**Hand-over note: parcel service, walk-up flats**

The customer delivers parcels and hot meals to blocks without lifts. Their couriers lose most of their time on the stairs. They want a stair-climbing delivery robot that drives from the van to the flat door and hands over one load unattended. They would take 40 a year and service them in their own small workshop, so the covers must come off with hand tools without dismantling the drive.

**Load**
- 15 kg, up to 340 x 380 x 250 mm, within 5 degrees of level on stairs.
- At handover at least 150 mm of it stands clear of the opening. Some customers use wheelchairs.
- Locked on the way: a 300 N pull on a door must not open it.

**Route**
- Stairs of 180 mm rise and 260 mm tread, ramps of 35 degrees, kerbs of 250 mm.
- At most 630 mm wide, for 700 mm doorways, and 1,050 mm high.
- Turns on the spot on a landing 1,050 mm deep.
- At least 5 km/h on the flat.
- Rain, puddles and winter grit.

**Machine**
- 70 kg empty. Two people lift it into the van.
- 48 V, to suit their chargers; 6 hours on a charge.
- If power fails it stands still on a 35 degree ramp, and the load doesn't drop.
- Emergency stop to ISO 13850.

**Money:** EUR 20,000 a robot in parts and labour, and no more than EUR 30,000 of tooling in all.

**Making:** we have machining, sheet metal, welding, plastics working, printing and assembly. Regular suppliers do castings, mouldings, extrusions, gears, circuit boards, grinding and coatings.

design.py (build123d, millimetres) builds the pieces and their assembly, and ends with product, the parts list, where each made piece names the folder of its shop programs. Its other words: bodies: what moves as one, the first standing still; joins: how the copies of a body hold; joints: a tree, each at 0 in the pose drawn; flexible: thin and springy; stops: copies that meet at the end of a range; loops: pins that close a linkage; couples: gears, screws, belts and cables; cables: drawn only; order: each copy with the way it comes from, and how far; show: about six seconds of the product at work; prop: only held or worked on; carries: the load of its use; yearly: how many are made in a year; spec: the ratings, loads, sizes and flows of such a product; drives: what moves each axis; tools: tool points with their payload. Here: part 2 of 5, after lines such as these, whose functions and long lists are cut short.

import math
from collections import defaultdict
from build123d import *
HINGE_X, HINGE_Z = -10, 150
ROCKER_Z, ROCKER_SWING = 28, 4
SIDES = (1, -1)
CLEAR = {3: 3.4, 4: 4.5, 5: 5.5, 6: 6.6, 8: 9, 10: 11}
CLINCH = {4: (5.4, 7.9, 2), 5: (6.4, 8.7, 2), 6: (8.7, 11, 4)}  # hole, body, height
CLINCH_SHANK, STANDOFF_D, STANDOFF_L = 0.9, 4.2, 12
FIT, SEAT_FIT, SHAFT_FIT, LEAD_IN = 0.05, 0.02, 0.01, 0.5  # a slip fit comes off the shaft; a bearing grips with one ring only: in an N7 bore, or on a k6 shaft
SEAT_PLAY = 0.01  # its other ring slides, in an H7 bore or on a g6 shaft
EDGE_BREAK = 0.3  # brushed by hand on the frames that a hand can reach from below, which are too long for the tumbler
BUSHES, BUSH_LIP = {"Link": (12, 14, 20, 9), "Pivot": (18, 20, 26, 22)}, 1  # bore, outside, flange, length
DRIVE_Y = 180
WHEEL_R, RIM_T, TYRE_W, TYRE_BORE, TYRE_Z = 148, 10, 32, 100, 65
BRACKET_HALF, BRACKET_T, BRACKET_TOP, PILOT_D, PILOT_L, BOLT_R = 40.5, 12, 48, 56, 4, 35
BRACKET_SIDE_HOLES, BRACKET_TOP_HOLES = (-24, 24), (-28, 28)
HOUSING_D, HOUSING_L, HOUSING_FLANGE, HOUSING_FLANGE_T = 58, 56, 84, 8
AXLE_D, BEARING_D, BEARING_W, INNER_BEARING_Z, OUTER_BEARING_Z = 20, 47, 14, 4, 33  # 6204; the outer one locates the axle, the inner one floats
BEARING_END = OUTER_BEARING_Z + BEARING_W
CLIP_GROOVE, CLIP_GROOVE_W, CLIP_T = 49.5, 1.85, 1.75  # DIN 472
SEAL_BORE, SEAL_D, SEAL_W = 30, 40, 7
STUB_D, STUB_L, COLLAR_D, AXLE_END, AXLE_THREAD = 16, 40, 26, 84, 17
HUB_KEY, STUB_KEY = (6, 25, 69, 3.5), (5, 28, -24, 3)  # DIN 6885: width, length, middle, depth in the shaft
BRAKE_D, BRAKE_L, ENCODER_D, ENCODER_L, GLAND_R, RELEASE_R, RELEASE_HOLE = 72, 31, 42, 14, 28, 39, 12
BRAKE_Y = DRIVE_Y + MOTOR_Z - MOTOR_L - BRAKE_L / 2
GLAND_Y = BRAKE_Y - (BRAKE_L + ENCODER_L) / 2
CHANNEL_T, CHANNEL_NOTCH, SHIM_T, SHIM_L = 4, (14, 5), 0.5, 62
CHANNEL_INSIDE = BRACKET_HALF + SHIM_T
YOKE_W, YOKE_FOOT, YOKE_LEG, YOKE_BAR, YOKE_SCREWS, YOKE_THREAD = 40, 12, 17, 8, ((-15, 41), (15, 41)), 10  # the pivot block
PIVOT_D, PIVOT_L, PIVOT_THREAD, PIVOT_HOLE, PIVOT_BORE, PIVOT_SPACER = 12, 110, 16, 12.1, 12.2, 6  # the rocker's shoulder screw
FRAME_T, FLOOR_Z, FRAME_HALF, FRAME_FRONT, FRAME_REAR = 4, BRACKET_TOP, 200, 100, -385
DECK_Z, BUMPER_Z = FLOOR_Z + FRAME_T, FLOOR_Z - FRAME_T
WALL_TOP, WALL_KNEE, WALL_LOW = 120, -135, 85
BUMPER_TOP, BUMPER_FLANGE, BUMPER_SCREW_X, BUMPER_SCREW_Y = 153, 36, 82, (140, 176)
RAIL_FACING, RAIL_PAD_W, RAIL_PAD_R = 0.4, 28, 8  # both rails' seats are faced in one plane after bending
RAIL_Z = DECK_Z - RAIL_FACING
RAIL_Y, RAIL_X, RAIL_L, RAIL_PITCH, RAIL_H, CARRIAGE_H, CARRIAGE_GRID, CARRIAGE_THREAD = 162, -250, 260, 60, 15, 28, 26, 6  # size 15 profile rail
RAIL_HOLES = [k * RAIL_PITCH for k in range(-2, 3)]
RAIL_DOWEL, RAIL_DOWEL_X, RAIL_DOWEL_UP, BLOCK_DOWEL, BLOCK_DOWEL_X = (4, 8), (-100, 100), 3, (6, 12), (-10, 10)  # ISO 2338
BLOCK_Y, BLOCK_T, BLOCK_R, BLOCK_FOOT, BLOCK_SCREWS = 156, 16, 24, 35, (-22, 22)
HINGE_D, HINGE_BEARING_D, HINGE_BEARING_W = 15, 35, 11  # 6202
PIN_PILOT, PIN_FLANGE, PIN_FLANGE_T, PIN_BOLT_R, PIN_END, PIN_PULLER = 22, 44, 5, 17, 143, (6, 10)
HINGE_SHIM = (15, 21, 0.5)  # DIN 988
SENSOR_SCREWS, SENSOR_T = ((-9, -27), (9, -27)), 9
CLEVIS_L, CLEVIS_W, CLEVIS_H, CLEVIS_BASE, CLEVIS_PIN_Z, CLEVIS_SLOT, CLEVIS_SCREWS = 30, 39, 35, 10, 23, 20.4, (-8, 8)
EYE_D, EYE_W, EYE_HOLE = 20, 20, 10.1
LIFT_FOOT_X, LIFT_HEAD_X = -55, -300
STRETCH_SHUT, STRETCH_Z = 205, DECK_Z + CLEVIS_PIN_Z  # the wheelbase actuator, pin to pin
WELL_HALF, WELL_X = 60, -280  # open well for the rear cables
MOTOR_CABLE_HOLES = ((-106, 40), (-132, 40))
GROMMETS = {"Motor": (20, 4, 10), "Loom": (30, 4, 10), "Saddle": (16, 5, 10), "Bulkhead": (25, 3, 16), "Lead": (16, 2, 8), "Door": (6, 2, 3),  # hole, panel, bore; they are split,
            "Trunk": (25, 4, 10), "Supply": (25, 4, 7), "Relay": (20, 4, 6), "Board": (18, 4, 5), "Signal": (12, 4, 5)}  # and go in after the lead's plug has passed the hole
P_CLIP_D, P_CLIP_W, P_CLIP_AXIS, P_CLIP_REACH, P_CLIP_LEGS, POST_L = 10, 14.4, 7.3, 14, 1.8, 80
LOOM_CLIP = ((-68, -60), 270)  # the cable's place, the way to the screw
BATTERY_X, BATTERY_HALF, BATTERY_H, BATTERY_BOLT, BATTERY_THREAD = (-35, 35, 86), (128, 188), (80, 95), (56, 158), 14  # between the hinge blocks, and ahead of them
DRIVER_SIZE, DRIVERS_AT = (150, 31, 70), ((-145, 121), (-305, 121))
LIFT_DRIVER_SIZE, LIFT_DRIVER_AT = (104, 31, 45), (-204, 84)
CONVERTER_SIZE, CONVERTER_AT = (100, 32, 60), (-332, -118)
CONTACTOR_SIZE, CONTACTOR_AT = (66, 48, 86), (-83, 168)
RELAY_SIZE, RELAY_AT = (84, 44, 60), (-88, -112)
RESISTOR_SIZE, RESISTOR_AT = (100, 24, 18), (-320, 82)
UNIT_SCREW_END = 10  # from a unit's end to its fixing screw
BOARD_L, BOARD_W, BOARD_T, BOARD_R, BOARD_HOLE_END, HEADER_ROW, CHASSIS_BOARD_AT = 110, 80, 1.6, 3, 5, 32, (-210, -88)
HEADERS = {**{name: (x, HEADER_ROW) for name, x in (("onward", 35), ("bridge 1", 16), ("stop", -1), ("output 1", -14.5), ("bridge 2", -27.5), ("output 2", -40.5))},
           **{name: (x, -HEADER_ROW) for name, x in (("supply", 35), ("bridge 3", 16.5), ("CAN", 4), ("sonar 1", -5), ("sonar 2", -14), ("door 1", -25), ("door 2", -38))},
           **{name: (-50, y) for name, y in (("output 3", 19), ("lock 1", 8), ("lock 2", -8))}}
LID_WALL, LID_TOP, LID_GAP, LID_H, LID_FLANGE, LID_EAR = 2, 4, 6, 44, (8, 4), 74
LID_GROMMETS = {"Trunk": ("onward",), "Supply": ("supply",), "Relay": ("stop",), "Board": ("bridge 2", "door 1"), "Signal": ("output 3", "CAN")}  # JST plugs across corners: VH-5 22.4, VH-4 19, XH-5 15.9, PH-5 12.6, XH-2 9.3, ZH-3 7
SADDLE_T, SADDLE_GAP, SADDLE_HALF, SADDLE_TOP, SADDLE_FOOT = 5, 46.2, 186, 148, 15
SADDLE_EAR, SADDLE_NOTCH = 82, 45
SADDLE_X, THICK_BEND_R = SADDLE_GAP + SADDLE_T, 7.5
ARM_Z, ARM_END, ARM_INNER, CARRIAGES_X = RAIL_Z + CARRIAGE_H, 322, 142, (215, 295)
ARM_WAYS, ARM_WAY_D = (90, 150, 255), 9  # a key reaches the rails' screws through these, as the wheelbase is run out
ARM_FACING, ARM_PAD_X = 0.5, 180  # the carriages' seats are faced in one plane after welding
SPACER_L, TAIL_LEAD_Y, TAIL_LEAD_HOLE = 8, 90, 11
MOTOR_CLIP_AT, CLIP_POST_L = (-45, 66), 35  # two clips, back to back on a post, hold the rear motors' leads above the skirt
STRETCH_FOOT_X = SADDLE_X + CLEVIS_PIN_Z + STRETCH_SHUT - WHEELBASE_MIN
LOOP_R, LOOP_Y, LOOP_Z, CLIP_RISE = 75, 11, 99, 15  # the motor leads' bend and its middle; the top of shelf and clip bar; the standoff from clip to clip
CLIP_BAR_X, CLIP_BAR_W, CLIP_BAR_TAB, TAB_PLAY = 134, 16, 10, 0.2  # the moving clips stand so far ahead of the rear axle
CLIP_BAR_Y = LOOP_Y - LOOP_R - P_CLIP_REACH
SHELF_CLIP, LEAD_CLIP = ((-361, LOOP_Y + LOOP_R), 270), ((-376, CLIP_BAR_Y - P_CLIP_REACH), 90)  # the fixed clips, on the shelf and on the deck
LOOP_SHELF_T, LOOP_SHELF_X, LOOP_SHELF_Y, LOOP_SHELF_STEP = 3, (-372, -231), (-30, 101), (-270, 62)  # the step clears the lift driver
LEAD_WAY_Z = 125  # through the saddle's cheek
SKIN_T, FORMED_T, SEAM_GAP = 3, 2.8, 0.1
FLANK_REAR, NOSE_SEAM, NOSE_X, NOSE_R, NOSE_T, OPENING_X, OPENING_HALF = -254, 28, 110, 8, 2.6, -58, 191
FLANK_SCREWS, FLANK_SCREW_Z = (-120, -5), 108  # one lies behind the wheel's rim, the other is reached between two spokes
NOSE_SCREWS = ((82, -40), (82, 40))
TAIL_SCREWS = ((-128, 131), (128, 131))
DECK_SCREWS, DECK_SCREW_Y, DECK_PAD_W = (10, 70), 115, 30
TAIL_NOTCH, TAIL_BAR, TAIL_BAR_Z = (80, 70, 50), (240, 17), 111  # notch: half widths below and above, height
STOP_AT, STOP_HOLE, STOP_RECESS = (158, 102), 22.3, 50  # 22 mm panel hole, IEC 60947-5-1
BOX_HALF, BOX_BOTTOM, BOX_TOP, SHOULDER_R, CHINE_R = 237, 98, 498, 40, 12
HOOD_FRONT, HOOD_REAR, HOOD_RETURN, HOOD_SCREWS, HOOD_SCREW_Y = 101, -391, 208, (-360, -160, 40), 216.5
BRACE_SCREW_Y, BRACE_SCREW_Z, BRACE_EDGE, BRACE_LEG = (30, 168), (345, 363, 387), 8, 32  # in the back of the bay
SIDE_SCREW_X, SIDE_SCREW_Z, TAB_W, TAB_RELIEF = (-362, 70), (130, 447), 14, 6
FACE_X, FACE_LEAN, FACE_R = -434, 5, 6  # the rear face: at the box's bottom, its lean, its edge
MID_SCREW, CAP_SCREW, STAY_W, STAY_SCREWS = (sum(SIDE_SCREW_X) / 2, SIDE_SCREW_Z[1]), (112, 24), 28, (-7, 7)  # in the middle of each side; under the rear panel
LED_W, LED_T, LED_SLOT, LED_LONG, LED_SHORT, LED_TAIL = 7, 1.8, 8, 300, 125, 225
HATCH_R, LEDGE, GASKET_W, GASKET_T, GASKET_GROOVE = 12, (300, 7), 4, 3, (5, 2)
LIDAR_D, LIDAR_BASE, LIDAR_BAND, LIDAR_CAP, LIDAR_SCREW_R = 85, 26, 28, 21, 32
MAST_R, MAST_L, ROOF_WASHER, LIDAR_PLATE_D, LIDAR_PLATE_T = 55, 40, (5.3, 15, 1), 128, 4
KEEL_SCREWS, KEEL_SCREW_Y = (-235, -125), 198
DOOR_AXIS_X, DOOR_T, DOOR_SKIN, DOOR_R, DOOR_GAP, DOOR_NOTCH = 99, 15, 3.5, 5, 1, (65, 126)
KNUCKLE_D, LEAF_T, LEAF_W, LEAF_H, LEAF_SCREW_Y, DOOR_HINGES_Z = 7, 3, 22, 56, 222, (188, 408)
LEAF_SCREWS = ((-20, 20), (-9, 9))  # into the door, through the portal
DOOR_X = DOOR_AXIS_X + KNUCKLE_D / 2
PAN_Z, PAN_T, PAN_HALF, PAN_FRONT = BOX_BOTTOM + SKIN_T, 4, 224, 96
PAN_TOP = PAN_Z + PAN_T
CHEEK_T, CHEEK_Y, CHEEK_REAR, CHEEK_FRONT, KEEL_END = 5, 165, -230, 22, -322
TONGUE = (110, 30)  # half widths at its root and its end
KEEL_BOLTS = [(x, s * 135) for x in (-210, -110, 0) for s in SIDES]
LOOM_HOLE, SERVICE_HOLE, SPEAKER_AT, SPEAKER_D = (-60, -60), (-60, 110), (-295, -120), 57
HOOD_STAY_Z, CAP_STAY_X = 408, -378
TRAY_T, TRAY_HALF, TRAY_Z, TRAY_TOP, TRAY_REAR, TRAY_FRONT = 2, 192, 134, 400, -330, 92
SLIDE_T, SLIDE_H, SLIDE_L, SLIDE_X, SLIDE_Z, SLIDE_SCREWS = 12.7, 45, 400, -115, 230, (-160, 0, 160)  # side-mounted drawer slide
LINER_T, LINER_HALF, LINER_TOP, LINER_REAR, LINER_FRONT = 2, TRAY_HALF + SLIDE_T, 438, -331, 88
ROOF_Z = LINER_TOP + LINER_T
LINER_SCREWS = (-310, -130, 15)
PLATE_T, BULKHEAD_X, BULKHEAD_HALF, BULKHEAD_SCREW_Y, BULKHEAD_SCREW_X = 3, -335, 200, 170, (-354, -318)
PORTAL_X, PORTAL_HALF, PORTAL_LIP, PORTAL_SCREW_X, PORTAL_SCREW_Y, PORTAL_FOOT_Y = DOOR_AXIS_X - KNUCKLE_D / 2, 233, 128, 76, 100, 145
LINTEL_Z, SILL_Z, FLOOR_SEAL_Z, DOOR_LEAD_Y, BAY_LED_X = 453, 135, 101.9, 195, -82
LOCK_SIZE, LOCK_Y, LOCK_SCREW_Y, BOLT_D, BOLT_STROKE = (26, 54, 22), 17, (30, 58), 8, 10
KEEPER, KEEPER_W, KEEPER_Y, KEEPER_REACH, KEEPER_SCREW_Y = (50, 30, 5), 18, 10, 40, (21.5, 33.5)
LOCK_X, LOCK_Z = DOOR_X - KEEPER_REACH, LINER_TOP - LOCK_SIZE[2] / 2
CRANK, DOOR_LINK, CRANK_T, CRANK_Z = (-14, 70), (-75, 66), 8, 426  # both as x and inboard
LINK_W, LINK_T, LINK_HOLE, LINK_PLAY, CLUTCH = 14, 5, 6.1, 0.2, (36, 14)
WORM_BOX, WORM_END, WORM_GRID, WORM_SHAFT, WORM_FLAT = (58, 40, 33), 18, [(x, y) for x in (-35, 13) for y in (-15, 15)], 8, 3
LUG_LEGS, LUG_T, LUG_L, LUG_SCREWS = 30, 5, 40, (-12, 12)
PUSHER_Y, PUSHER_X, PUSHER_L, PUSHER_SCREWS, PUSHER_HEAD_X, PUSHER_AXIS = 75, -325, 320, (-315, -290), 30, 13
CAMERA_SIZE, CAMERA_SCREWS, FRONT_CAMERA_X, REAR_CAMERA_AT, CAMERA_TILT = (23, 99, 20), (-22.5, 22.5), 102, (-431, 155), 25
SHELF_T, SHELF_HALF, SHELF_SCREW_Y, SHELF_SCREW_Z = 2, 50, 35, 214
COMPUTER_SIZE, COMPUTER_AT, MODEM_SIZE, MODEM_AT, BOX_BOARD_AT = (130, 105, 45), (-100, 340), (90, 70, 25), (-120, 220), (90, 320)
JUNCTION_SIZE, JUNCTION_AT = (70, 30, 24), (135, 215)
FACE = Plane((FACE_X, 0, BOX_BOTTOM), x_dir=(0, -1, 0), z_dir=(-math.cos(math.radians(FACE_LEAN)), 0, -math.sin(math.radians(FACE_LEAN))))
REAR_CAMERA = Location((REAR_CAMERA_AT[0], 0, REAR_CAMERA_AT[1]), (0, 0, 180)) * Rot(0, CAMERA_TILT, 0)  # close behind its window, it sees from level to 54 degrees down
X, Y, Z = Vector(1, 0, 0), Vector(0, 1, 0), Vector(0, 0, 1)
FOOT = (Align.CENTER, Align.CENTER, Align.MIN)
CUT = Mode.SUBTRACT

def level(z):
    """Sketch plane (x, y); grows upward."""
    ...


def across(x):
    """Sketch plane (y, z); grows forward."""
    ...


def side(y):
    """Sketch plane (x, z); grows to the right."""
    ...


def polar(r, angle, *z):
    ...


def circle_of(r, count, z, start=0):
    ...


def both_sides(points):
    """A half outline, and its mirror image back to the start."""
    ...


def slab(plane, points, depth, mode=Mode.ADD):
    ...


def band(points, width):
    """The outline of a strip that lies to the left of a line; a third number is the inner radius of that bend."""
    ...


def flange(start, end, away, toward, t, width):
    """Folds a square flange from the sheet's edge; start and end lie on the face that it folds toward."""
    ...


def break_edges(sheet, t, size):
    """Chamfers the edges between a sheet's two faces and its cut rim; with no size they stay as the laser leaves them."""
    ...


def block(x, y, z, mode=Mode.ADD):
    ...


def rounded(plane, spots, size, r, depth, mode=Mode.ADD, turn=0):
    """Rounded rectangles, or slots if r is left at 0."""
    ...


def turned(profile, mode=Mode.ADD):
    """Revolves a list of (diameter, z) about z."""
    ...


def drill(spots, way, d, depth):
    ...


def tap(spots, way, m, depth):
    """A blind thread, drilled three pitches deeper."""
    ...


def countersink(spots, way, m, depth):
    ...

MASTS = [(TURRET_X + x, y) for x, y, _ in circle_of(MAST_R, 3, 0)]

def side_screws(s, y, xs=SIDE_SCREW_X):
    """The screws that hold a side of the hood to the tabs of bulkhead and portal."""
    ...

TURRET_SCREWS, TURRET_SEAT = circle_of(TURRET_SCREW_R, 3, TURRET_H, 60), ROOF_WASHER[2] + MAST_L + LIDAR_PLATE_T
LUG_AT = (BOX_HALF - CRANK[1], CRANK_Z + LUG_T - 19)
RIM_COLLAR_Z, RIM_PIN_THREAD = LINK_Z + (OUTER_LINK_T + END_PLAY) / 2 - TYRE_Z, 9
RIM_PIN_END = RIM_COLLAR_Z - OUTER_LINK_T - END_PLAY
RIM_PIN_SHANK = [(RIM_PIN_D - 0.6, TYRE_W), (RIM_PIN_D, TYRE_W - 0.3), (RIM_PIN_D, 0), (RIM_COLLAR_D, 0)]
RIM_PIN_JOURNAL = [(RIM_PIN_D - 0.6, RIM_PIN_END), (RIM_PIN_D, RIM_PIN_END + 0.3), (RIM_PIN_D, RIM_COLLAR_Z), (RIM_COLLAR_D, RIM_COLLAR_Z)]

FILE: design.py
def make_rim_pin():  # its collar stands between the tyre and the outer link
    with BuildPart() as pin:
        turned([(0, TYRE_W), *RIM_PIN_SHANK, *RIM_PIN_JOURNAL[::-1], (0, RIM_PIN_END)])
        tap([(0, 0, TYRE_W)], -Z, 4, RIM_PIN_THREAD)
        tap([(0, 0, RIM_PIN_END)], Z, 4, RIM_PIN_THREAD)
    return pin.part


# ---- Wheel drive
AXLE_STUB = [(STUB_D - FIT - 2 * LEAD_IN, -STUB_L), (STUB_D - FIT, LEAD_IN - STUB_L), (STUB_D - FIT, 0), (COLLAR_D, 0)]
AXLE_SEAT = [(COLLAR_D, INNER_BEARING_Z), (AXLE_D + SHAFT_FIT, INNER_BEARING_Z), (AXLE_D + SHAFT_FIT, BEARING_END), (AXLE_D - FIT, BEARING_END + 1),
             (AXLE_D - FIT, AXLE_END - LEAD_IN), (AXLE_D - FIT - 2 * LEAD_IN, AXLE_END)]
KEYWAYS = ((HUB_KEY, AXLE_D), (STUB_KEY, STUB_D))


def make_axle():
    with BuildPart() as axle:
        turned([(0, -STUB_L), *AXLE_STUB, *AXLE_SEAT, (0, AXLE_END)])
        tap([(0, 0, AXLE_END)], -Z, 8, AXLE_THREAD)
        for (width, length, middle, depth), d in KEYWAYS:
            rounded(across(d / 2 - depth), [(0, middle)], (length, width), 0, depth, CUT, 90)
    return axle.part


FLANGE_BOLTS = circle_of(BOLT_R, 4, 0)
SEAL_Z, CLIP_Z = HOUSING_L - SEAL_W, OUTER_BEARING_Z - CLIP_GROOVE_W
HOUSING_PILOT = [(PILOT_D - FIT - 2 * LEAD_IN, -PILOT_L), (PILOT_D - FIT, LEAD_IN - PILOT_L), (PILOT_D - FIT, 0), (HOUSING_FLANGE, 0)]
HOUSING_NECK = [(HOUSING_FLANGE, HOUSING_FLANGE_T), (HOUSING_D, HOUSING_FLANGE_T), (HOUSING_D, HOUSING_L - 1), (HOUSING_D - 2, HOUSING_L)]
SEAL_SEAT = [(SEAL_D + 2 * LEAD_IN, HOUSING_L), (SEAL_D, HOUSING_L - LEAD_IN), (SEAL_D, SEAL_Z), (SEAL_D - 2, SEAL_Z)]
BEARING_SEAT = [(SEAL_D - 2, BEARING_END), (BEARING_D + SEAT_PLAY, BEARING_END), (BEARING_D + SEAT_PLAY, LEAD_IN - PILOT_L), (BEARING_D + 2 * LEAD_IN, -PILOT_L)]


def make_bearing_housing():
    with BuildPart() as housing:
        turned([*HOUSING_PILOT, *HOUSING_NECK, *SEAL_SEAT, *BEARING_SEAT])
        drill([(0, 0, CLIP_Z)], Z, CLIP_GROOVE, CLIP_GROOVE_W)
        drill(FLANGE_BOLTS, Z, CLEAR[5], HOUSING_FLANGE_T)
    return housing.part


def ring(bore, d, length):
    with BuildPart() as part:
        turned([(bore, 0), (d, 0), (d, length), (bore, length)])
    return part.part


SLEEVE_BORE, SLEEVE_L = AXLE_D + 0.5, OUTER_BEARING_Z - INNER_BEARING_Z - BEARING_W


def make_bearing_spacer():
    return ring(SLEEVE_BORE, COLLAR_D, SLEEVE_L)


BRACKET = both_sides([(BRACKET_HALF - 6, -BRACKET_HALF), (BRACKET_HALF, 6 - BRACKET_HALF), (BRACKET_HALF, BRACKET_TOP)])
BRACKET_SIDE_THREAD, BRACKET_TOP_THREAD = 9.5, 13.5


def make_drive_bracket():
    middle = -BRACKET_T / 2
    with BuildPart() as bracket:
        slab(level(-BRACKET_T), BRACKET, BRACKET_T)
        drill([(0, 0, 0)], -Z, PILOT_D, BRACKET_T)
        drill(FLANGE_BOLTS, -Z, CLEAR[5], BRACKET_T)
        for s in SIDES:
            tap([(s * BRACKET_HALF, y, middle) for y in BRACKET_SIDE_HOLES], -s * X, 5, BRACKET_SIDE_THREAD)
        tap([(x, BRACKET_TOP, middle) for x in BRACKET_TOP_HOLES], -Y, 6, BRACKET_TOP_THREAD)
    return bracket.part


def make_bracket_shim():  # picked from 0.3 to 0.8 thick, to close the gap to the coated channel's wall
    with BuildPart() as shim:
        rounded(level(0), [(0, 0)], (SHIM_L, BRACKET_T), 2, SHIM_T)
        drill([(x, 0, 0) for x in BRACKET_SIDE_HOLES], Z, CLEAR[5], SHIM_T)
    return shim.part


CHANNEL_X, BRACKET_Y = CHANNEL_INSIDE + CHANNEL_T, DRIVE_Y - BRACKET_T / 2
CHANNEL_SCREWS = [(s * BRACKET_Y, z) for s in SIDES for z in BRACKET_SIDE_HOLES]


def make_axle_channel(edge=EDGE_BREAK):
    with BuildPart() as channel:
        slab(side(DRIVE_Y), band(both_sides([(-CHANNEL_X, BRACKET_TOP), (-CHANNEL_X, -CHANNEL_X, CHANNEL_T)]), CHANNEL_T), 2 * DRIVE_Y)
        block((-CHANNEL_X, -CHANNEL_INSIDE), (-CHANNEL_NOTCH[0] / 2, CHANNEL_NOTCH[0] / 2), (BRACKET_TOP - CHANNEL_NOTCH[1], BRACKET_TOP), CUT)  # for a clevis screw's head
        drill([(-CHANNEL_X, 0, ROCKER_Z)], X, BUSHES["Pivot"][1] + 1, 2 * CHANNEL_X)
        drill([(-CHANNEL_X, s * GLAND_Y, 0) for s in SIDES], X, GROMMETS["Motor"][0], CHANNEL_T)  # the motors' plugs pass these
        drill([(0, y, -CHANNEL_X) for y in (-90, 0, 90)], Z, 8, CHANNEL_T)  # drains
        drill([(0, s * BRAKE_Y, -CHANNEL_X) for s in SIDES], Z, RELEASE_HOLE, CHANNEL_T)  # a hexagon key frees the brakes through these
        break_edges(channel, CHANNEL_T, edge)
        drill([(-CHANNEL_X, y, z) for y, z in CHANNEL_SCREWS], X, CLEAR[5], 2 * CHANNEL_X)
        for s in SIDES:
            countersink([(s * CHANNEL_X, y, z) for y, z in YOKE_SCREWS], -s * X, 5, CHANNEL_T)
    return channel.part


YOKE = both_sides([(CHANNEL_INSIDE, BRACKET_TOP), (CHANNEL_INSIDE, YOKE_FOOT, 2), (CHANNEL_INSIDE - YOKE_LEG, YOKE_FOOT, 2), (CHANNEL_INSIDE - YOKE_LEG, BRACKET_TOP - YOKE_BAR, 8)])


def make_pivot_block():  # bridges the encoders and carries both bushes in line; its round feet spread the channel's walls, which give in the middle
    with BuildPart() as yoke:
        slab(side(YOKE_W / 2), YOKE, YOKE_W)
        drill([(-CHANNEL_INSIDE, 0, ROCKER_Z)], X, BUSHES["Pivot"][1], 2 * CHANNEL_INSIDE)
        for s in SIDES:
            tap([(s * CHANNEL_INSIDE, y, z) for y, z in YOKE_SCREWS], -s * X, 5, YOKE_THREAD)
    return yoke.part


SLEEVE_D = BUSHES["Pivot"][0]
PIVOT_SLEEVE = [(SLEEVE_D - 2 * LEAD_IN, SADDLE_GAP), (SLEEVE_D, SADDLE_GAP - LEAD_IN), (SLEEVE_D, LEAD_IN - SADDLE_GAP), (SLEEVE_D - 2 * LEAD_IN, -SADDLE_GAP)]


def make_pivot_sleeve():  # the bushes turn on it; faced to the welded saddle's gap, and clamped there by the pivot's nut
    with BuildPart() as sleeve:
        turned([(PIVOT_BORE, SADDLE_GAP), *PIVOT_SLEEVE, (PIVOT_BORE, -SADDLE_GAP)])
    return sleeve.part


# ---- Front frame
def ends_of(size, at):
    """The two fixing screws of a bought unit."""
    return [(at[0] + s * (size[0] / 2 - UNIT_SCREW_END), at[1]) for s in SIDES]


def board_holes(at=(0, 0)):
    return [(at[0] + i * (BOARD_L / 2 - BOARD_HOLE_END), at[1] + j * (BOARD_W / 2 - BOARD_HOLE_END)) for i in SIDES for j in SIDES]


def on(z, spots):
    return [(x, y, z) for x, y in spots]


def pairs(xs, y):
    return [(x, s * y) for x in xs for s in SIDES]


def screw_of(clip):
    at, way = clip
    return tuple(Vector(at) + polar(P_CLIP_REACH, way))[:2]


AXLE_BOLTS = [(x, s * BRACKET_Y) for x in BRACKET_TOP_HOLES for s in SIDES]
BLOCK_BOLTS = [(HINGE_X + x, s * (BLOCK_Y - BLOCK_T / 2)) for x in BLOCK_SCREWS for s in SIDES]
CLEVIS_BOLTS = [(x + dx, 0) for x in (LIFT_FOOT_X, STRETCH_FOOT_X) for dx in CLEVIS_SCREWS]
RAIL_BOLTS = [(RAIL_X + x, s * RAIL_Y) for x in RAIL_HOLES for s in SIDES]
RAIL_DOWELS = pairs([RAIL_X + x for x in RAIL_DOWEL_X], RAIL_Y - (RAIL_H + RAIL_DOWEL[0]) / 2)  # reamed as the seats are faced; each rail lies against two
BLOCK_DOWELS = [(HINGE_X + x, s * (BLOCK_Y - BLOCK_T / 2)) for x in BLOCK_DOWEL_X for s in SIDES]
BATTERY_BOLTS = pairs(BATTERY_BOLT[:1], BATTERY_BOLT[1])
BUMPER_SCREWS = [spot for y in BUMPER_SCREW_Y for spot in pairs([BUMPER_SCREW_X], y)]
UNITS = [*[("Servo driver", DRIVER_SIZE, at) for at in DRIVERS_AT], ("Lift driver", LIFT_DRIVER_SIZE, LIFT_DRIVER_AT), ("Converter", CONVERTER_SIZE, CONVERTER_AT),
         ("Contactor", CONTACTOR_SIZE, CONTACTOR_AT), ("Safety relay", RELAY_SIZE, RELAY_AT)]
CASE_SCREWS, RESISTOR_SCREWS = [spot for _, size, at in UNITS for spot in ends_of(size, at)], ends_of(RESISTOR_SIZE, RESISTOR_AT)
UNIT_SCREWS, RESISTOR_Z = CASE_SCREWS + RESISTOR_SCREWS, DECK_Z + LOOP_SHELF_T
LID_SCREWS = [(CHASSIS_BOARD_AT[0] + s * LID_EAR, CHASSIS_BOARD_AT[1]) for s in SIDES]
CLIP_NUTS = [screw_of(LOOM_CLIP), screw_of(LEAD_CLIP)]
RAIL_PAD, RAIL_PADS = (RAIL_L + 20, RAIL_PAD_W), pairs([RAIL_X - 6], RAIL_Y)  # they run out at the floor's rear edge
WALL_HIGH = BUMPER_TOP - 2 * FRAME_T


def make_front_frame(edge=EDGE_BREAK):
    with BuildPart() as frame:
        slab(across(FRAME_REAR), band(both_sides([(-FRAME_HALF, WALL_HIGH), (-FRAME_HALF, FLOOR_Z, FRAME_T)]), FRAME_T), FRAME_FRONT - FRAME_REAR)
        slab(side(FRAME_HALF), [(FRAME_REAR, WALL_LOW), (WALL_KNEE + WALL_LOW - WALL_TOP, WALL_LOW), (WALL_KNEE, WALL_TOP), (NOSE_SEAM, WALL_TOP),
                                (NOSE_SEAM + WALL_HIGH - WALL_TOP, WALL_HIGH), (FRAME_REAR, WALL_HIGH)], 2 * FRAME_HALF, CUT)
        block((FRAME_FRONT - FRAME_T, FRAME_FRONT), (-FRAME_HALF, FRAME_HALF), (FLOOR_Z, DECK_Z + 2 * FRAME_T), CUT)  # for the bumper's bend
        rounded(level(FLOOR_Z), [(FRAME_REAR, 0)], (2 * (WELL_X - FRAME_REAR), 2 * WELL_HALF), 20, FRAME_T, CUT)
        break_edges(frame, FRAME_T, edge)
        rounded(level(RAIL_Z), RAIL_PADS, RAIL_PAD, RAIL_PAD_R, RAIL_FACING, CUT)
        for spots, d in ((AXLE_BOLTS + CLEVIS_BOLTS + BATTERY_BOLTS, CLEAR[6]), (BLOCK_BOLTS, CLEAR[8]), (RAIL_BOLTS, CLINCH[4][0]), (UNIT_SCREWS, CLEAR[4]), (NOSE_SCREWS, CLEAR[5]),
                         (board_holes(CHASSIS_BOARD_AT), STANDOFF_D), (LID_SCREWS, 4), (MOTOR_CABLE_HOLES, GROMMETS["Motor"][0]), (CLIP_NUTS + BUMPER_SCREWS, CLINCH[5][0]),
                         (RAIL_DOWELS, RAIL_DOWEL[0]), (BLOCK_DOWELS, BLOCK_DOWEL[0])):
            drill(on(FLOOR_Z, spots), Z, d, FRAME_T)
        drill([(x, FRAME_HALF, FLANK_SCREW_Z) for x in FLANK_SCREWS], -Y, CLINCH[4][0], 2 * FRAME_HALF)
        drill([(LIFT_FOOT_X, -FRAME_HALF, DECK_Z + CLEVIS_PIN_Z)], Y, 18, FRAME_T)  # a driver reaches the lift cylinder's pin through it
    return frame.part


def make_bumper():  # closes the frame behind the nose and bears on its walls and floor; it yields at some 10 kN, and has 14 of room ahead of the battery
    front = FRAME_FRONT + FRAME_T
    with BuildPart() as bumper:
        slab(side(FRAME_HALF), band([(front - BUMPER_FLANGE, BUMPER_Z), (front, BUMPER_Z, FRAME_T), (front, BUMPER_TOP, FRAME_T), (front - BUMPER_FLANGE, BUMPER_TOP)], FRAME_T), 2 * FRAME_HALF)
        drill(on(BUMPER_Z, BUMPER_SCREWS), Z, CLEAR[5], FRAME_T)
        drill(on(BUMPER_Z, NOSE_SCREWS), Z, 4, FRAME_T)
    return bumper.part


BLOCK_H, BLOCK_THREAD, BLOCK_WINDOW, BLOCK_DOWEL_DEPTH = HINGE_Z - DECK_Z, 18, (-55, 24), 10
BLOCK_DOWEL_HOLE, BLOCK_SLOT_L = BLOCK_DOWEL[0] + SEAT_FIT, 8  # it slips onto its dowels: a hole places it, a slot clocks it
BLOCK_SOLE = Plane((0, -BLOCK_H, -BLOCK_T / 2), x_dir=X, z_dir=Y)
BLOCK = both_sides([(BLOCK_FOOT, -BLOCK_H), (BLOCK_FOOT, 26 - BLOCK_H, 10), (BLOCK_R, -30, 10), (BLOCK_R, BLOCK_R, BLOCK_R - 4)])


def make_hinge_block():  # z runs outward along the hinge
    with BuildPart() as post:
        slab(level(-BLOCK_T), BLOCK, BLOCK_T)
        drill([(0, 0, 0)], -Z, HINGE_BEARING_D - SEAT_FIT, HINGE_BEARING_W)
        drill([(0, 0, 0)], -Z, HINGE_BEARING_D - 5, BLOCK_T)
        drill([(0, BLOCK_WINDOW[0], 0)], -Z, BLOCK_WINDOW[1], BLOCK_T)
        drill(on(0, SENSOR_SCREWS), -Z, 3, BLOCK_T)
        tap([(x, -BLOCK_H, -BLOCK_T / 2) for x in BLOCK_SCREWS], Y, 8, BLOCK_THREAD)
        drill([BLOCK_SOLE.from_local_coords((BLOCK_DOWEL_X[0], 0))], Y, BLOCK_DOWEL_HOLE, BLOCK_DOWEL_DEPTH)
        rounded(BLOCK_SOLE, [(BLOCK_DOWEL_X[1], 0)], (BLOCK_SLOT_L, BLOCK_DOWEL_HOLE), 0, BLOCK_DOWEL_DEPTH, CUT)
    return post.part


PIN_TIP, PIN_NECK, PIN_MAGNET = PIN_END - BLOCK_Y, CHEEK_Y + CHEEK_T - BLOCK_Y, (6, 2.5)
PIN_BOLTS = circle_of(PIN_BOLT_R, 3, PIN_NECK, 270)
PIN_JOURNAL, PIN_SHOULDER = HINGE_D - SEAT_PLAY, HINGE_SHIM[2]
HINGE_PIN = [(PIN_FLANGE, PIN_NECK + PIN_FLANGE_T), (PIN_FLANGE, PIN_NECK), (PIN_PILOT - FIT, PIN_NECK), (PIN_PILOT - FIT, PIN_SHOULDER + 1), (PIN_PILOT - FIT - 2, PIN_SHOULDER),
             (PIN_JOURNAL, PIN_SHOULDER), (PIN_JOURNAL, PIN_TIP + 1), (HINGE_D - 2, PIN_TIP)]


def make_hinge_pin():  # slides into its bearing by hand; shim rings on its shoulder are picked to suit the bent keel's width
    with BuildPart() as pin:
        turned([(0, HINGE_PIN[0][1]), *HINGE_PIN, (0, PIN_TIP)])
        tap([(0, 0, HINGE_PIN[0][1])], -Z, *PIN_PULLER)  # for a puller
        drill(PIN_BOLTS, Z, CLEAR[5], PIN_FLANGE_T)
        drill([(0, 0, PIN_TIP)], Z, PIN_MAGNET[0] + 0.1, PIN_MAGNET[1])  # the encoder's magnet
    return pin.part


CLEVIS = both_sides([(CLEVIS_L / 2, 0), (CLEVIS_L / 2, CLEVIS_H, 12)])


def make_clevis():  # one ear is reamed for a shoulder screw, the other tapped M8
    with BuildPart() as clevis:
        slab(side(CLEVIS_W / 2), CLEVIS, CLEVIS_W)
        block((-CLEVIS_L, CLEVIS_L), (-CLEVIS_SLOT / 2, CLEVIS_SLOT / 2), (CLEVIS_BASE, CLEVIS_H), CUT)
        drill([(0, 0, CLEVIS_PIN_Z)], -Y, EYE_HOLE, CLEVIS_W)
        drill([(0, 0, CLEVIS_PIN_Z)], Y, 8, CLEVIS_W)
        drill([(x, 0, 0) for x in CLEVIS_SCREWS], Z, 6, CLEVIS_BASE)
    return clevis.part


def make_io_board():  # one in the chassis, one in the box
    with BuildPart() as board:
        rounded(level(0), [(0, 0)], (BOARD_L, BOARD_W), BOARD_R, BOARD_T)
        drill(on(0, board_holes()), Z, 3.2, BOARD_T)
    return board.part


def round_board(by):
    """The size and corner radius of the outline that lies so far outside the lid's inside."""
    return (BOARD_L + 2 * (LID_GAP + by), BOARD_W + 2 * (LID_GAP + by)), BOARD_R + by


def lid_band(width, depth, mode=Mode.ADD):
    (outer, outer_r), (inner, inner_r) = (round_board((LID_FLANGE[0] + s * width) / 2) for s in SIDES)
    with BuildSketch() as strip:
        RectangleRounded(*outer, outer_r)
        RectangleRounded(*inner, inner_r, mode=CUT)
    extrude(strip.sketch, depth, mode=mode)

def make_board_lid():  # seals on the deck with a foam gasket, and round each lead with a grommet; each hole passes its lead's plug
    reach, t = LID_FLANGE
    with BuildPart() as lid:
        rounded(level(0), [(0, 0)], *round_board(LID_WALL), LID_H)
        fillet(lid.edges().group_by(Axis.Z)[-1], 1)
        rounded(level(0), [(0, 0)], *round_board(reach), t)
        rounded(level(0), [(0, 0)], (2 * LID_EAR + 10, 10), 0, t)
        rounded(level(0), [(0, 0)], *round_board(0), LID_H - LID_TOP, CUT)
        lid_band(*GASKET_GROOVE, CUT)
        drill([(s * LID_EAR, 0, 0) for s in SIDES], Z, CLEAR[4], t)
        for kind, names in LID_GROMMETS.items():
            drill([(*HEADERS[name], LID_H) for name in names], -Z, GROMMETS[kind][0], LID_TOP)
    return lid.part


def make_loop_shelf():  # carries the motor leads' loop over the actuator and screens it from the braking resistor, whose screws clamp its foot
    t, (rear, front), (edge, wall), (step_x, step_y) = LOOP_SHELF_T, LOOP_SHELF_X, LOOP_SHELF_Y, LOOP_SHELF_STEP
    toe = RESISTOR_AT[1] - RESISTOR_SIZE[1] / 2
    with BuildPart() as shelf:
        slab(across(rear), band([(toe, DECK_Z), (wall, DECK_Z, t), (wall, LOOP_Z, t), (edge, LOOP_Z)], t), front - rear)
        slab(level(DECK_Z), [(rear, wall), (rear, edge, 10), (front, edge, 10), (front, step_y, 10), (step_x, step_y, 5), (step_x, wall)], LOOP_Z - DECK_Z, Mode.INTERSECT)
        drill(on(DECK_Z, RESISTOR_SCREWS), Z, CLEAR[4], t)
        drill(on(LOOP_Z, [screw_of(SHELF_CLIP)]), -Z, CLINCH[5][0], t)
    return shelf.part


# ---- Rear frame: a saddle over the rocking axle, welded between two arms
ARM_UNDER = ARM_Z - ARM_FACING
ARM_TOP_FACE = ARM_UNDER + SADDLE_T
SADDLE = both_sides([(25, SADDLE_FOOT, 12), (ARM_INNER - 6, ARM_TOP_FACE, 12), (SADDLE_HALF - THICK_BEND_R, ARM_TOP_FACE),
                     (SADDLE_HALF, ARM_TOP_FACE + THICK_BEND_R), (SADDLE_HALF, SADDLE_TOP)])
SADDLE_BOLTS, SADDLE_WAY = [(0, STRETCH_Z + dz) for dz in CLEVIS_SCREWS], (LEAD_CLIP[0][1], LEAD_WAY_Z)
CLIP_SEATS = [LOOP_Z + k * (P_CLIP_LEGS + CLIP_RISE) for k in range(3)]
RISER_WAY = (Vector(0, LOOP_Y - LOOP_R, CLIP_SEATS[1]) - (0, *MOTOR_CLIP_AT)).normalized()  # the motors' leads lean toward their loop
CLIP_POST = tuple(Vector(SADDLE_X, *MOTOR_CLIP_AT) + X.cross(RISER_WAY) * P_CLIP_REACH)
CARRIAGE_BOLTS = [(x + i * CARRIAGE_GRID / 2, RAIL_Y + j * CARRIAGE_GRID / 2) for x in CARRIAGES_X for i in SIDES for j in SIDES]


def make_saddle(edge=EDGE_BREAK):
    with BuildPart() as saddle:
        slab(side(SADDLE_HALF), band([(SADDLE_EAR, SADDLE_TOP), (-SADDLE_X, SADDLE_TOP, THICK_BEND_R), (-SADDLE_X, SADDLE_FOOT)], SADDLE_T), 2 * SADDLE_HALF)
        slab(across(-SADDLE_X), SADDLE, SADDLE_X + SADDLE_EAR, Mode.INTERSECT)
        rounded(level(SADDLE_TOP - SADDLE_T), [(SADDLE_EAR, 0)], (2 * (SADDLE_EAR - SADDLE_X), 2 * SADDLE_NOTCH), 4, SADDLE_T, CUT)
        break_edges(saddle, SADDLE_T, edge)
        for spots, d in (([(0, ROCKER_Z)], PIVOT_HOLE), (SADDLE_BOLTS, 12), (TAIL_SCREWS, CLINCH[4][0]), ([STOP_AT], STOP_HOLE), ([(TAIL_LEAD_Y, TAIL_BAR_Z)], TAIL_LEAD_HOLE)):
            drill([(-SADDLE_X, y, z) for y, z in spots], X, d, SADDLE_T)
        drill(on(SADDLE_TOP, pairs(DECK_SCREWS, DECK_SCREW_Y)), -Z, 4, SADDLE_T)
    return saddle.part


def make_saddle_cheek(edge=EDGE_BREAK):  # closes the saddle in front of the axle
    with BuildPart() as cheek:
        slab(across(SADDLE_GAP), SADDLE, SADDLE_T)
        split(bisect_by=level(SADDLE_TOP - SADDLE_T), keep=Keep.BOTTOM)
        break_edges(cheek, SADDLE_T, edge)
        for spots, d in (([(0, ROCKER_Z)], PIVOT_HOLE), (SADDLE_BOLTS, CLEAR[6]), ([SADDLE_WAY], GROMMETS["Saddle"][0]), ([CLIP_POST[1:]], 5)):
            drill([(SADDLE_X, y, z) for y, z in spots], -X, d, SADDLE_T)
        with Locations((SADDLE_GAP + SADDLE_T / 2, CLIP_BAR_Y, LOOP_Z - SADDLE_T / 2)):
            Box(SADDLE_T, CLIP_BAR_TAB + TAB_PLAY, SADDLE_T + TAB_PLAY, mode=CUT)
    return cheek.part


def make_clip_bar():  # its tab is welded into the cheek; its tip carries the moving clips of both loops
    tip, half, tab = CLIP_BAR_X + CLIP_BAR_W / 2, CLIP_BAR_W / 2, CLIP_BAR_TAB / 2
    with BuildPart() as bar:
        slab(level(-SADDLE_T), [(SADDLE_GAP, -tab), (SADDLE_X, -tab), (SADDLE_X, -half), (tip, -half, 5), (tip, half, 5), (SADDLE_X, half), (SADDLE_X, tab), (SADDLE_GAP, tab)], SADDLE_T)
        drill([(CLIP_BAR_X, 0, 0)], -Z, 5, SADDLE_T)
    return bar.part


def make_left_arm():
    outer = SADDLE_HALF + SADDLE_T
    with BuildPart() as arm:
        slab(across(-SADDLE_X), band([(ARM_INNER, ARM_UNDER), (outer, ARM_UNDER, THICK_BEND_R), (outer, SADDLE_TOP)], SADDLE_T), ARM_END + SADDLE_X)
        block((ARM_PAD_X, ARM_END), (ARM_INNER, outer), (ARM_UNDER, ARM_Z), CUT)
        drill(on(ARM_Z, CARRIAGE_BOLTS), Z, CLEAR[4], SADDLE_T)
        drill([(x, RAIL_Y, ARM_UNDER) for x in ARM_WAYS], Z, ARM_WAY_D, SADDLE_T)
        rounded(side(outer), [(170, 124)], (130, 24), 0, SADDLE_T, CUT)
    return arm.part


def make_right_arm():
    return mirror(make_left_arm(), Plane.XZ)


# ---- Inside the box
HEAD_BOLTS = [(LIFT_HEAD_X + dx, 0) for dx in CLEVIS_SCREWS]
PUSHER_BOLTS = [(x, PUSHER_Y) for x in PUSHER_SCREWS]
FRONT_CAMERA_SCREWS = [(FRONT_CAMERA_X - CAMERA_SIZE[0] / 2, y) for y in CAMERA_SCREWS]
CAP_STAY_BOLTS = [spot for dy in STAY_SCREWS for spot in pairs([CAP_STAY_X], CAP_SCREW[0] + dy)]
PAN_THREADS = [*pairs(KEEL_SCREWS, KEEL_SCREW_Y), *pairs(BULKHEAD_SCREW_X[:1], BULKHEAD_SCREW_Y), *pairs([PORTAL_SCREW_X], PORTAL_FOOT_Y)]


def make_keel_frame(edge=EDGE_BREAK):  # carries the box on its hinge pins; the lift cylinder bears on its tongue
    outer, under, reach = CHEEK_Y + CHEEK_T, PAN_Z - CHEEK_T, BLOCK_R + 1
    half = [(reach, outer + 1), (CHEEK_REAR, outer + 1), (CHEEK_REAR, TONGUE[0]), (KEEL_END, TONGUE[1], 10)]
    with BuildSketch(side(outer)) as cheek:
        Polygon((KEEL_END, PAN_Z), (KEEL_END, 84), (CHEEK_REAR, 84), (-18, 13), (6, 20), (CHEEK_FRONT, 75), (CHEEK_FRONT, PAN_Z), align=None)
        Circle(BLOCK_R)
    with BuildPart() as keel:
        slab(across(KEEL_END), band(both_sides([(outer, -reach), (outer, PAN_Z, THICK_BEND_R)]), CHEEK_T), reach - KEEL_END)
        extrude(cheek.sketch, 2 * outer, dir=-Y, mode=Mode.INTERSECT)
        slab(level(-reach), [*half, *[(p[0], -p[1], *p[2:]) for p in half[::-1]]], PAN_Z + 2 * reach, Mode.INTERSECT)
        rounded(level(under), [(-135, 0)], (70, 200), 20, CHEEK_T, CUT)
        break_edges(keel, CHEEK_T, edge)
        drill([(0, outer, 0)], -Y, PIN_PILOT, 2 * outer)
        drill([(x, outer, z) for x, z, _ in PIN_BOLTS], -Y, 5, 2 * outer)
        drill(on(under, KEEL_BOLTS + HEAD_BOLTS), Z, CLEAR[6], CHEEK_T)
        drill(on(under, [LOOM_HOLE, SERVICE_HOLE]), Z, GROMMETS["Loom"][0] + 20, CHEEK_T)  # the floor's grommets keep the looms off its edge
    return keel.part


def make_box_floor():
    tongue = [(PAN_FRONT, CAMERA_SIZE[1] / 2 + 6), (FRONT_CAMERA_X + 2, CAMERA_SIZE[1] / 2)]
    half = [*tongue[::-1], (PAN_FRONT, PAN_HALF, 3), (HOOD_REAR + 1, PAN_HALF, 8)]
    grille = [(SPEAKER_AT[0] + x, SPEAKER_AT[1] + y) for x, y, _ in [(0, 0, 0), *circle_of(14, 6, 0)]]
    with BuildPart() as floor:
        slab(level(PAN_Z), [*half, *[(p[0], -p[1], *p[2:]) for p in half[::-1]]], PAN_T)
        for spots, d in ((KEEL_BOLTS, CLINCH[6][0]), (HEAD_BOLTS, CLEAR[6]), (pairs(HOOD_SCREWS[:1], HOOD_SCREW_Y), CLINCH[4][0]), (PAN_THREADS, 4), (grille, 8),
                         (pairs(HOOD_SCREWS[1:], HOOD_SCREW_Y) + PUSHER_BOLTS + FRONT_CAMERA_SCREWS + CAP_STAY_BOLTS, CLEAR[4]), ([LOOM_HOLE, SERVICE_HOLE], GROMMETS["Loom"][0])):
            drill(on(PAN_Z, spots), Z, d, PAN_T)
        countersink(on(PAN_Z, pairs(LINER_SCREWS, HOOD_SCREW_Y)), Z, 4, PAN_T)
    return floor.part


def door_drive(s):
    """The motor's shaft, the crank's pin and the door's pin on one side: a parallelogram with the door's hinge."""
    hinge, crank, reach = Vector(DOOR_AXIS_X, s * BOX_HALF), Vector(CRANK[0], -s * CRANK[1]), Vector(DOOR_LINK[0], -s * DOOR_LINK[1])
    return [(p.X, p.Y) for p in (hinge + reach, hinge + reach + crank, hinge + crank)]


WORM_SCREWS = [(door_drive(s)[0][0] + x, door_drive(s)[0][1] + y) for s in SIDES for x, y in WORM_GRID]
FOOT_NUTS = pairs((*LINER_SCREWS, *HOOD_SCREWS[1:]), HOOD_SCREW_Y)
ROOF_NUTS = pairs(BULKHEAD_SCREW_X[1:], BULKHEAD_SCREW_Y) + pairs([PORTAL_SCREW_X], PORTAL_SCREW_Y)
SLIDE_BOLTS = [SLIDE_X + x for x in SLIDE_SCREWS]
LOCK_SCREWS = [spot for y in LOCK_SCREW_Y for spot in pairs([LOCK_X], y)]
DOOR_LEAD_AT, ROOF_LEADS = (-20, 300), [(BAY_LED_X, LED_LONG / 2 + 12), *pairs([LOCK_X - 8], LOCK_Y + LOCK_SIZE[1] + 11)]


def make_liner():  # the bay's walls and roof
    outer = LINER_HALF + LINER_T
    with BuildPart() as liner:
        slab(across(LINER_REAR), band(both_sides([(PAN_HALF, PAN_TOP + LINER_T), (outer, PAN_TOP + LINER_T, LINER_T), (outer, ROOF_Z, LINER_T)]), LINER_T), LINER_FRONT - LINER_REAR)
        drill(on(PAN_TOP, FOOT_NUTS), Z, CLINCH[4][0], LINER_T)
        for spots, d in ((ROOF_NUTS, CLINCH[4][0]), (MASTS, CLINCH[5][0]), (WORM_SCREWS, CLEAR[4]), ([spot for s in SIDES for spot in door_drive(s)[:2]], 14),
                         (LOCK_SCREWS, CLEAR[3]), (ROOF_LEADS, GROMMETS["Lead"][0])):
            drill(on(LINER_TOP, spots), Z, d, LINER_T)
        drill([(x, outer, SLIDE_Z) for x in SLIDE_BOLTS], -Y, CLEAR[4], 2 * outer)
        drill([(MID_SCREW[0] + x, outer, HOOD_STAY_Z) for x in STAY_SCREWS], -Y, CLEAR[4], 2 * outer)
        drill([(DOOR_LEAD_AT[0], outer, DOOR_LEAD_AT[1])], -Y, GROMMETS["Lead"][0], 2 * outer)
    return liner.part


BULKHEAD_BACK = BULKHEAD_X - PLATE_T
BULKHEAD_SCREWS = [*ends_of(COMPUTER_SIZE, COMPUTER_AT), *ends_of(MODEM_SIZE, MODEM_AT), *ends_of(JUNCTION_SIZE, JUNCTION_AT)]
SHELF_SCREWS = [(s * SHELF_SCREW_Y, SHELF_SCREW_Z) for s in SIDES]
BULKHEAD_WAYS = [(y, 129) for y in (PUSHER_Y, SERVICE_HOLE[1], -64, -96)]
TAB_OUTSIDE = BOX_HALF - SKIN_T
TAB_ROOT = TAB_OUTSIDE - 2 * PLATE_T


def make_bulkhead():  # closes the bay, and carries the electronics behind it
    with BuildPart() as bulkhead:
        slab(side(BULKHEAD_HALF), band([(BULKHEAD_SCREW_X[0] - 10, PAN_TOP), (BULKHEAD_X, PAN_TOP, PLATE_T), (BULKHEAD_X, ROOF_Z, PLATE_T), (BULKHEAD_SCREW_X[1] + 10, ROOF_Z)], PLATE_T), 2 * BULKHEAD_HALF)
        for s in SIDES:
            for z in SIDE_SCREW_Z:  # an ear and a tab for each screw in the hood's side
                low, high, root = z - TAB_W / 2, z + TAB_W / 2, min(z + TAB_W / 2, ROOF_Z - 2 * PLATE_T)
                block((BULKHEAD_BACK, BULKHEAD_X), (s * BULKHEAD_HALF, s * TAB_ROOT), (root - TAB_W, root))
                block((BULKHEAD_BACK, BULKHEAD_X), (s * (TAB_ROOT - TAB_W), s * TAB_ROOT), (root - TAB_W, high))
                flange((BULKHEAD_BACK, s * TAB_ROOT, low), (BULKHEAD_BACK, s * TAB_ROOT, high), s * Y, -X, PLATE_T, BULKHEAD_BACK - SIDE_SCREW_X[0] + TAB_W / 2)
            drill(side_screws(s, TAB_OUTSIDE, SIDE_SCREW_X[:1]), -s * Y, 4, PLATE_T)
        for x, z in zip(BULKHEAD_SCREW_X, (PAN_TOP, ROOF_Z)):
            drill(on(z, pairs([x], BULKHEAD_SCREW_Y)), Z, CLEAR[4], PLATE_T)
        countersink([(BULKHEAD_X, y, z) for y, z in BULKHEAD_SCREWS], -X, 4, PLATE_T)
        drill([(BULKHEAD_X, y, z) for y, z in SHELF_SCREWS], -X, CLEAR[4], PLATE_T)
        drill([(BULKHEAD_X, y, z) for y, z in board_holes(BOX_BOARD_AT)], -X, STANDOFF_D, PLATE_T)
        drill([(BULKHEAD_X, y, z) for y, z in BULKHEAD_WAYS], -X, GROMMETS["Bulkhead"][0], PLATE_T)
    return bulkhead.part


STAY_FOOT, CAP_INSIDE = LINER_HALF + LINER_T + PLATE_T, FACE.offset(-FORMED_T)
HOOD_STAY_THREADS = [(0, TAB_OUTSIDE, MID_SCREW[1]), *[(x, STAY_FOOT, HOOD_STAY_Z) for x in STAY_SCREWS]]
CAP_STAY_THREAD, CAP_STAY_FEET = CAP_INSIDE.from_local_coords((0, CAP_SCREW[1])), [(CAP_STAY_X, y, PAN_TOP) for y in STAY_SCREWS]


def make_hood_stay():  # reaches from the liner's wall to the middle screw in the hood's side
    step = (HOOD_STAY_Z + MID_SCREW[1]) / 2
    with BuildPart() as stay:
        slab(across(-STAY_W / 2), band([(STAY_FOOT, HOOD_STAY_Z - 8), (STAY_FOOT, step, PLATE_T), (TAB_OUTSIDE, step, PLATE_T), (TAB_OUTSIDE, MID_SCREW[1] + 8)], PLATE_T), STAY_W)
        drill(HOOD_STAY_THREADS, -Y, 4, PLATE_T)
    return stay.part


def make_cap_stay():  # reaches from the floor to a screw in the rear cap's sill
    tip = CAP_STAY_THREAD + FACE.y_dir * 8
    heel = tip.X + (tip.Z - PAN_TOP) * math.tan(math.radians(FACE_LEAN))
    with BuildPart() as stay:
        slab(side(STAY_W / 2), band([(tip.X, tip.Z), (heel, PAN_TOP, PLATE_T), (CAP_STAY_X + 8, PAN_TOP)], PLATE_T), STAY_W)
        drill([CAP_STAY_THREAD], -FACE.z_dir, 4, PLATE_T)
        drill(CAP_STAY_FEET, Z, 4, PLATE_T)
    return stay.part


PORTAL_BACK = PORTAL_X - PLATE_T
HINGE_SCREWS = [(s * LEAF_SCREW_Y, z + dz) for s in SIDES for z in DOOR_HINGES_Z for dz in LEAF_SCREWS[1]]


def make_portal():  # the doors hang on it
    sill, head, tab, reach = PAN_TOP + 2 * PLATE_T, ROOF_Z + 2 * PLATE_T, PORTAL_SCREW_Y + 20, PORTAL_X - PORTAL_SCREW_X + 6
    foot = (PORTAL_FOOT_Y - 50, PORTAL_FOOT_Y + 50)
    half = [(PORTAL_HALF, BOX_TOP - SKIN_T - 1, SHOULDER_R - SKIN_T - 1), (PORTAL_HALF, sill, 3), (foot[0], sill), (foot[0], PORTAL_LIP, 3), (LINER_HALF, PORTAL_LIP, 3),
            (LINER_HALF, LINER_TOP, 3), (tab + 4, LINER_TOP), (tab + 4, head)]
    with BuildPart() as portal:
        slab(across(PORTAL_BACK), both_sides(half), PLATE_T)
        flange((PORTAL_BACK, -tab, head), (PORTAL_BACK, tab, head), -Z, -X, PLATE_T, reach)
        for s in SIDES:
            flange((PORTAL_BACK, s * foot[0], sill), (PORTAL_BACK, s * foot[1], sill), -Z, -X, PLATE_T, reach)
            for z in SIDE_SCREW_Z:  # a tab for each screw in the hood's side
                low, high = z - TAB_W / 2, z + TAB_W / 2
                block((PORTAL_BACK, PORTAL_X), (s * (TAB_ROOT - 1), s * BOX_HALF), (low - TAB_RELIEF, high + TAB_RELIEF), CUT)
                flange((PORTAL_BACK, s * TAB_ROOT, low), (PORTAL_BACK, s * TAB_ROOT, high), s * Y, -X, PLATE_T, PORTAL_BACK - SIDE_SCREW_X[1] + TAB_W / 2)
            drill(side_screws(s, TAB_OUTSIDE, SIDE_SCREW_X[1:]), -s * Y, 4, PLATE_T)
        drill(on(ROOF_Z, pairs([PORTAL_SCREW_X], PORTAL_SCREW_Y)) + on(PAN_TOP, pairs([PORTAL_SCREW_X], PORTAL_FOOT_Y)), Z, CLEAR[4], PLATE_T)
        drill([(PORTAL_X, y, z) for y, z in HINGE_SCREWS], -X, CLEAR[3], PLATE_T)
    return portal.part


TRAY_SCREWS = [(PUSHER_HEAD_X + 6 * s, PUSHER_Y) for s in SIDES]
BRACE_SCREWS = [(s * y, z) for k, y in enumerate(BRACE_SCREW_Y) for z in BRACE_SCREW_Z[k:] for s in SIDES]
BRACE_LEG_SCREWS = [(TRAY_REAR + BRACE_LEG - BRACE_EDGE, z) for z in BRACE_SCREW_Z[::2]]


def tray_wall_screws(s):
    return [(x, s * (TRAY_HALF - TRAY_T), z) for x, z in [*[(x, SLIDE_Z) for x in SLIDE_BOLTS], *BRACE_LEG_SCREWS]]


def make_tray():
    floor, back = TRAY_Z + TRAY_T, TRAY_REAR + 2 * TRAY_T
    with BuildPart() as tray:
        slab(across(back), band(both_sides([(-TRAY_HALF, TRAY_TOP), (-TRAY_HALF, TRAY_Z, TRAY_T)]), TRAY_T), TRAY_FRONT - back)
        slab(side(TRAY_HALF), [(back, TRAY_Z - 1), (TRAY_FRONT, TRAY_Z - 1), (TRAY_FRONT, TRAY_TOP, 30), (back, TRAY_TOP, 5)], 2 * TRAY_HALF, Mode.INTERSECT)
        flange((back, 7 - TRAY_HALF, floor), (back, TRAY_HALF - 7, floor), -X, Z, TRAY_T, TRAY_TOP - floor)
        for s in SIDES:  # no head stands into the bay
            countersink(tray_wall_screws(s), s * Y, 3, TRAY_T)
        countersink(on(floor, TRAY_SCREWS), -Z, 3, TRAY_T)
        drill([(TRAY_REAR, y, z) for y, z in BRACE_SCREWS], X, CLEAR[3], TRAY_T)
    return tray.part


def make_tray_brace():  # ties the tray's back to both its sides
    low, high = BRACE_SCREW_Z[0] - BRACE_EDGE, BRACE_SCREW_Z[-1] + BRACE_EDGE
    with BuildPart() as brace:
        slab(level(low), band([(TRAY_REAR + BRACE_LEG, -TRAY_HALF), (TRAY_REAR, -TRAY_HALF, PLATE_T), (TRAY_REAR, TRAY_HALF, PLATE_T), (TRAY_REAR + BRACE_LEG, TRAY_HALF)], PLATE_T), high - low)
        drill([(TRAY_REAR, y, z) for y, z in BRACE_SCREWS], -X, 3, PLATE_T)
        for s in SIDES:
            drill([(x, s * TRAY_HALF, z) for x, z in BRACE_LEG_SCREWS], s * Y, 3, PLATE_T)
    return brace.part


SHELF = Plane(REAR_CAMERA * Pos(0, 0, -SHELF_T))
REAR_CAMERA_SCREWS = [SHELF.from_local_coords((-CAMERA_SIZE[0] / 2, y)) for y in CAMERA_SCREWS]


def make_camera_shelf():
    x, _, z = SHELF.origin
    knee = z + (BULKHEAD_BACK - x) * math.tan(math.radians(CAMERA_TILT))
    with BuildPart() as shelf:
        slab(side(SHELF_HALF), band([(x, z), (BULKHEAD_BACK, knee, SHELF_T), (BULKHEAD_BACK, SHELF_SCREW_Z + 10)], SHELF_T), 2 * SHELF_HALF)
        drill(REAR_CAMERA_SCREWS, SHELF.z_dir, CLEAR[4], SHELF_T)
        drill([(BULKHEAD_BACK, y, z) for y, z in SHELF_SCREWS], -X, CLINCH[4][0], SHELF_T)
    return shelf.part


LIDAR_SCREWS = circle_of(LIDAR_SCREW_R, 3, 0, 60)


def make_lidar_plate():  # tapped M4 for the turret
    with BuildPart() as plate:
        Cylinder(LIDAR_PLATE_D / 2, LIDAR_PLATE_T, align=FOOT)
        for spots, d in ((circle_of(MAST_R, 3, 0), CLEAR[5]), (LIDAR_SCREWS, CLEAR[4]), ([(x, y, 0) for x, y, _ in TURRET_SCREWS], 4), ([(0, 0, 0)], 24)):
            drill(spots, Z, d, LIDAR_PLATE_T)
    return plate.part


CRANK_L, CRANK_HUB, CRANK_TIP, CRANK_STEP = math.hypot(*CRANK), 11, 8, 9
CRANK_OUTLINE = [(-CRANK_HUB, -CRANK_HUB, 10), (CRANK_HUB, -CRANK_HUB, 10), (CRANK_L + CRANK_TIP, -CRANK_TIP, 7), (CRANK_L + CRANK_TIP, CRANK_TIP, 7), (CRANK_HUB, CRANK_HUB, 10), (-CRANK_HUB, CRANK_HUB, 10)]


CRANK_BORE, CRANK_FLAT, CRANK_RELIEF = WORM_SHAFT + FIT, WORM_FLAT + FIT, 2.5
CRANK_CHORD = 2 * math.sqrt(CRANK_BORE**2 / 4 - CRANK_FLAT**2)


def crank_bore():
    with BuildSketch() as bore:
        Circle(CRANK_BORE / 2)
        split(bisect_by=side(CRANK_FLAT))
    return bore.sketch


def make_door_crank():  # its bore takes the flat of the motor's shaft, and an M4 set screw the play
    with BuildPart() as crank:
        slab(level(0), CRANK_OUTLINE, CRANK_T)
        block((CRANK_L - CRANK_STEP, CRANK_L + CRANK_TIP), (-CRANK_HUB, CRANK_HUB), (LINK_T, CRANK_T), CUT)
        extrude(crank_bore(), CRANK_T, dir=Z, mode=CUT)
        rounded(level(0), [(0, CRANK_FLAT - CRANK_RELIEF / 2)], (CRANK_CHORD + CRANK_RELIEF, CRANK_RELIEF), 0, CRANK_T, CUT)
        drill([(CRANK_L, 0, 0)], Z, LINK_HOLE, CRANK_T)
        drill([(0, 0, CRANK_T / 2)], Y, 4, CRANK_HUB)
    return crank.part


def make_door_link():  # tapped M5 at both ends
    length = math.hypot(*DOOR_LINK)
    with BuildPart() as bar:
        rounded(level(0), [(length / 2, 0)], (length + LINK_W, LINK_W), 0, LINK_T)
        drill([(x, 0, 0) for x in (0, length)], Z, 5, LINK_T)
    return bar.part


LUG_PIN, LUG_DROP = DOOR_X - DOOR_AXIS_X - CRANK[0], CRANK_Z + LUG_T - LUG_AT[1]


def angle_bar(w, h, t, length):
    slab(across(-length / 2), [(0, 0), (w, 0), (w, t), (t, t), (t, h), (0, h)], length)


def make_door_lug():
    with BuildPart() as lug:
        angle_bar(LUG_LEGS, LUG_LEGS, LUG_T, LUG_L)
        drill([(0, LUG_PIN, 0)], Z, LINK_HOLE, LUG_T)
        drill([(x, 0, LUG_DROP) for x in LUG_SCREWS], Y, CLEAR[4], LUG_T)
    return lug.part


KEEPER_HOLES = [(0, 0, y - KEEPER_Y) for y in KEEPER_SCREW_Y]


def make_lock_keeper():  # the bolt has 1 of play all round
    with BuildPart() as keeper:
        angle_bar(*KEEPER, KEEPER_W)
        drill([(0, KEEPER_REACH, 0)], Z, BOLT_D + 2, KEEPER[2])
        drill(KEEPER_HOLES, Y, CLEAR[4], KEEPER[2])
    return keeper.part
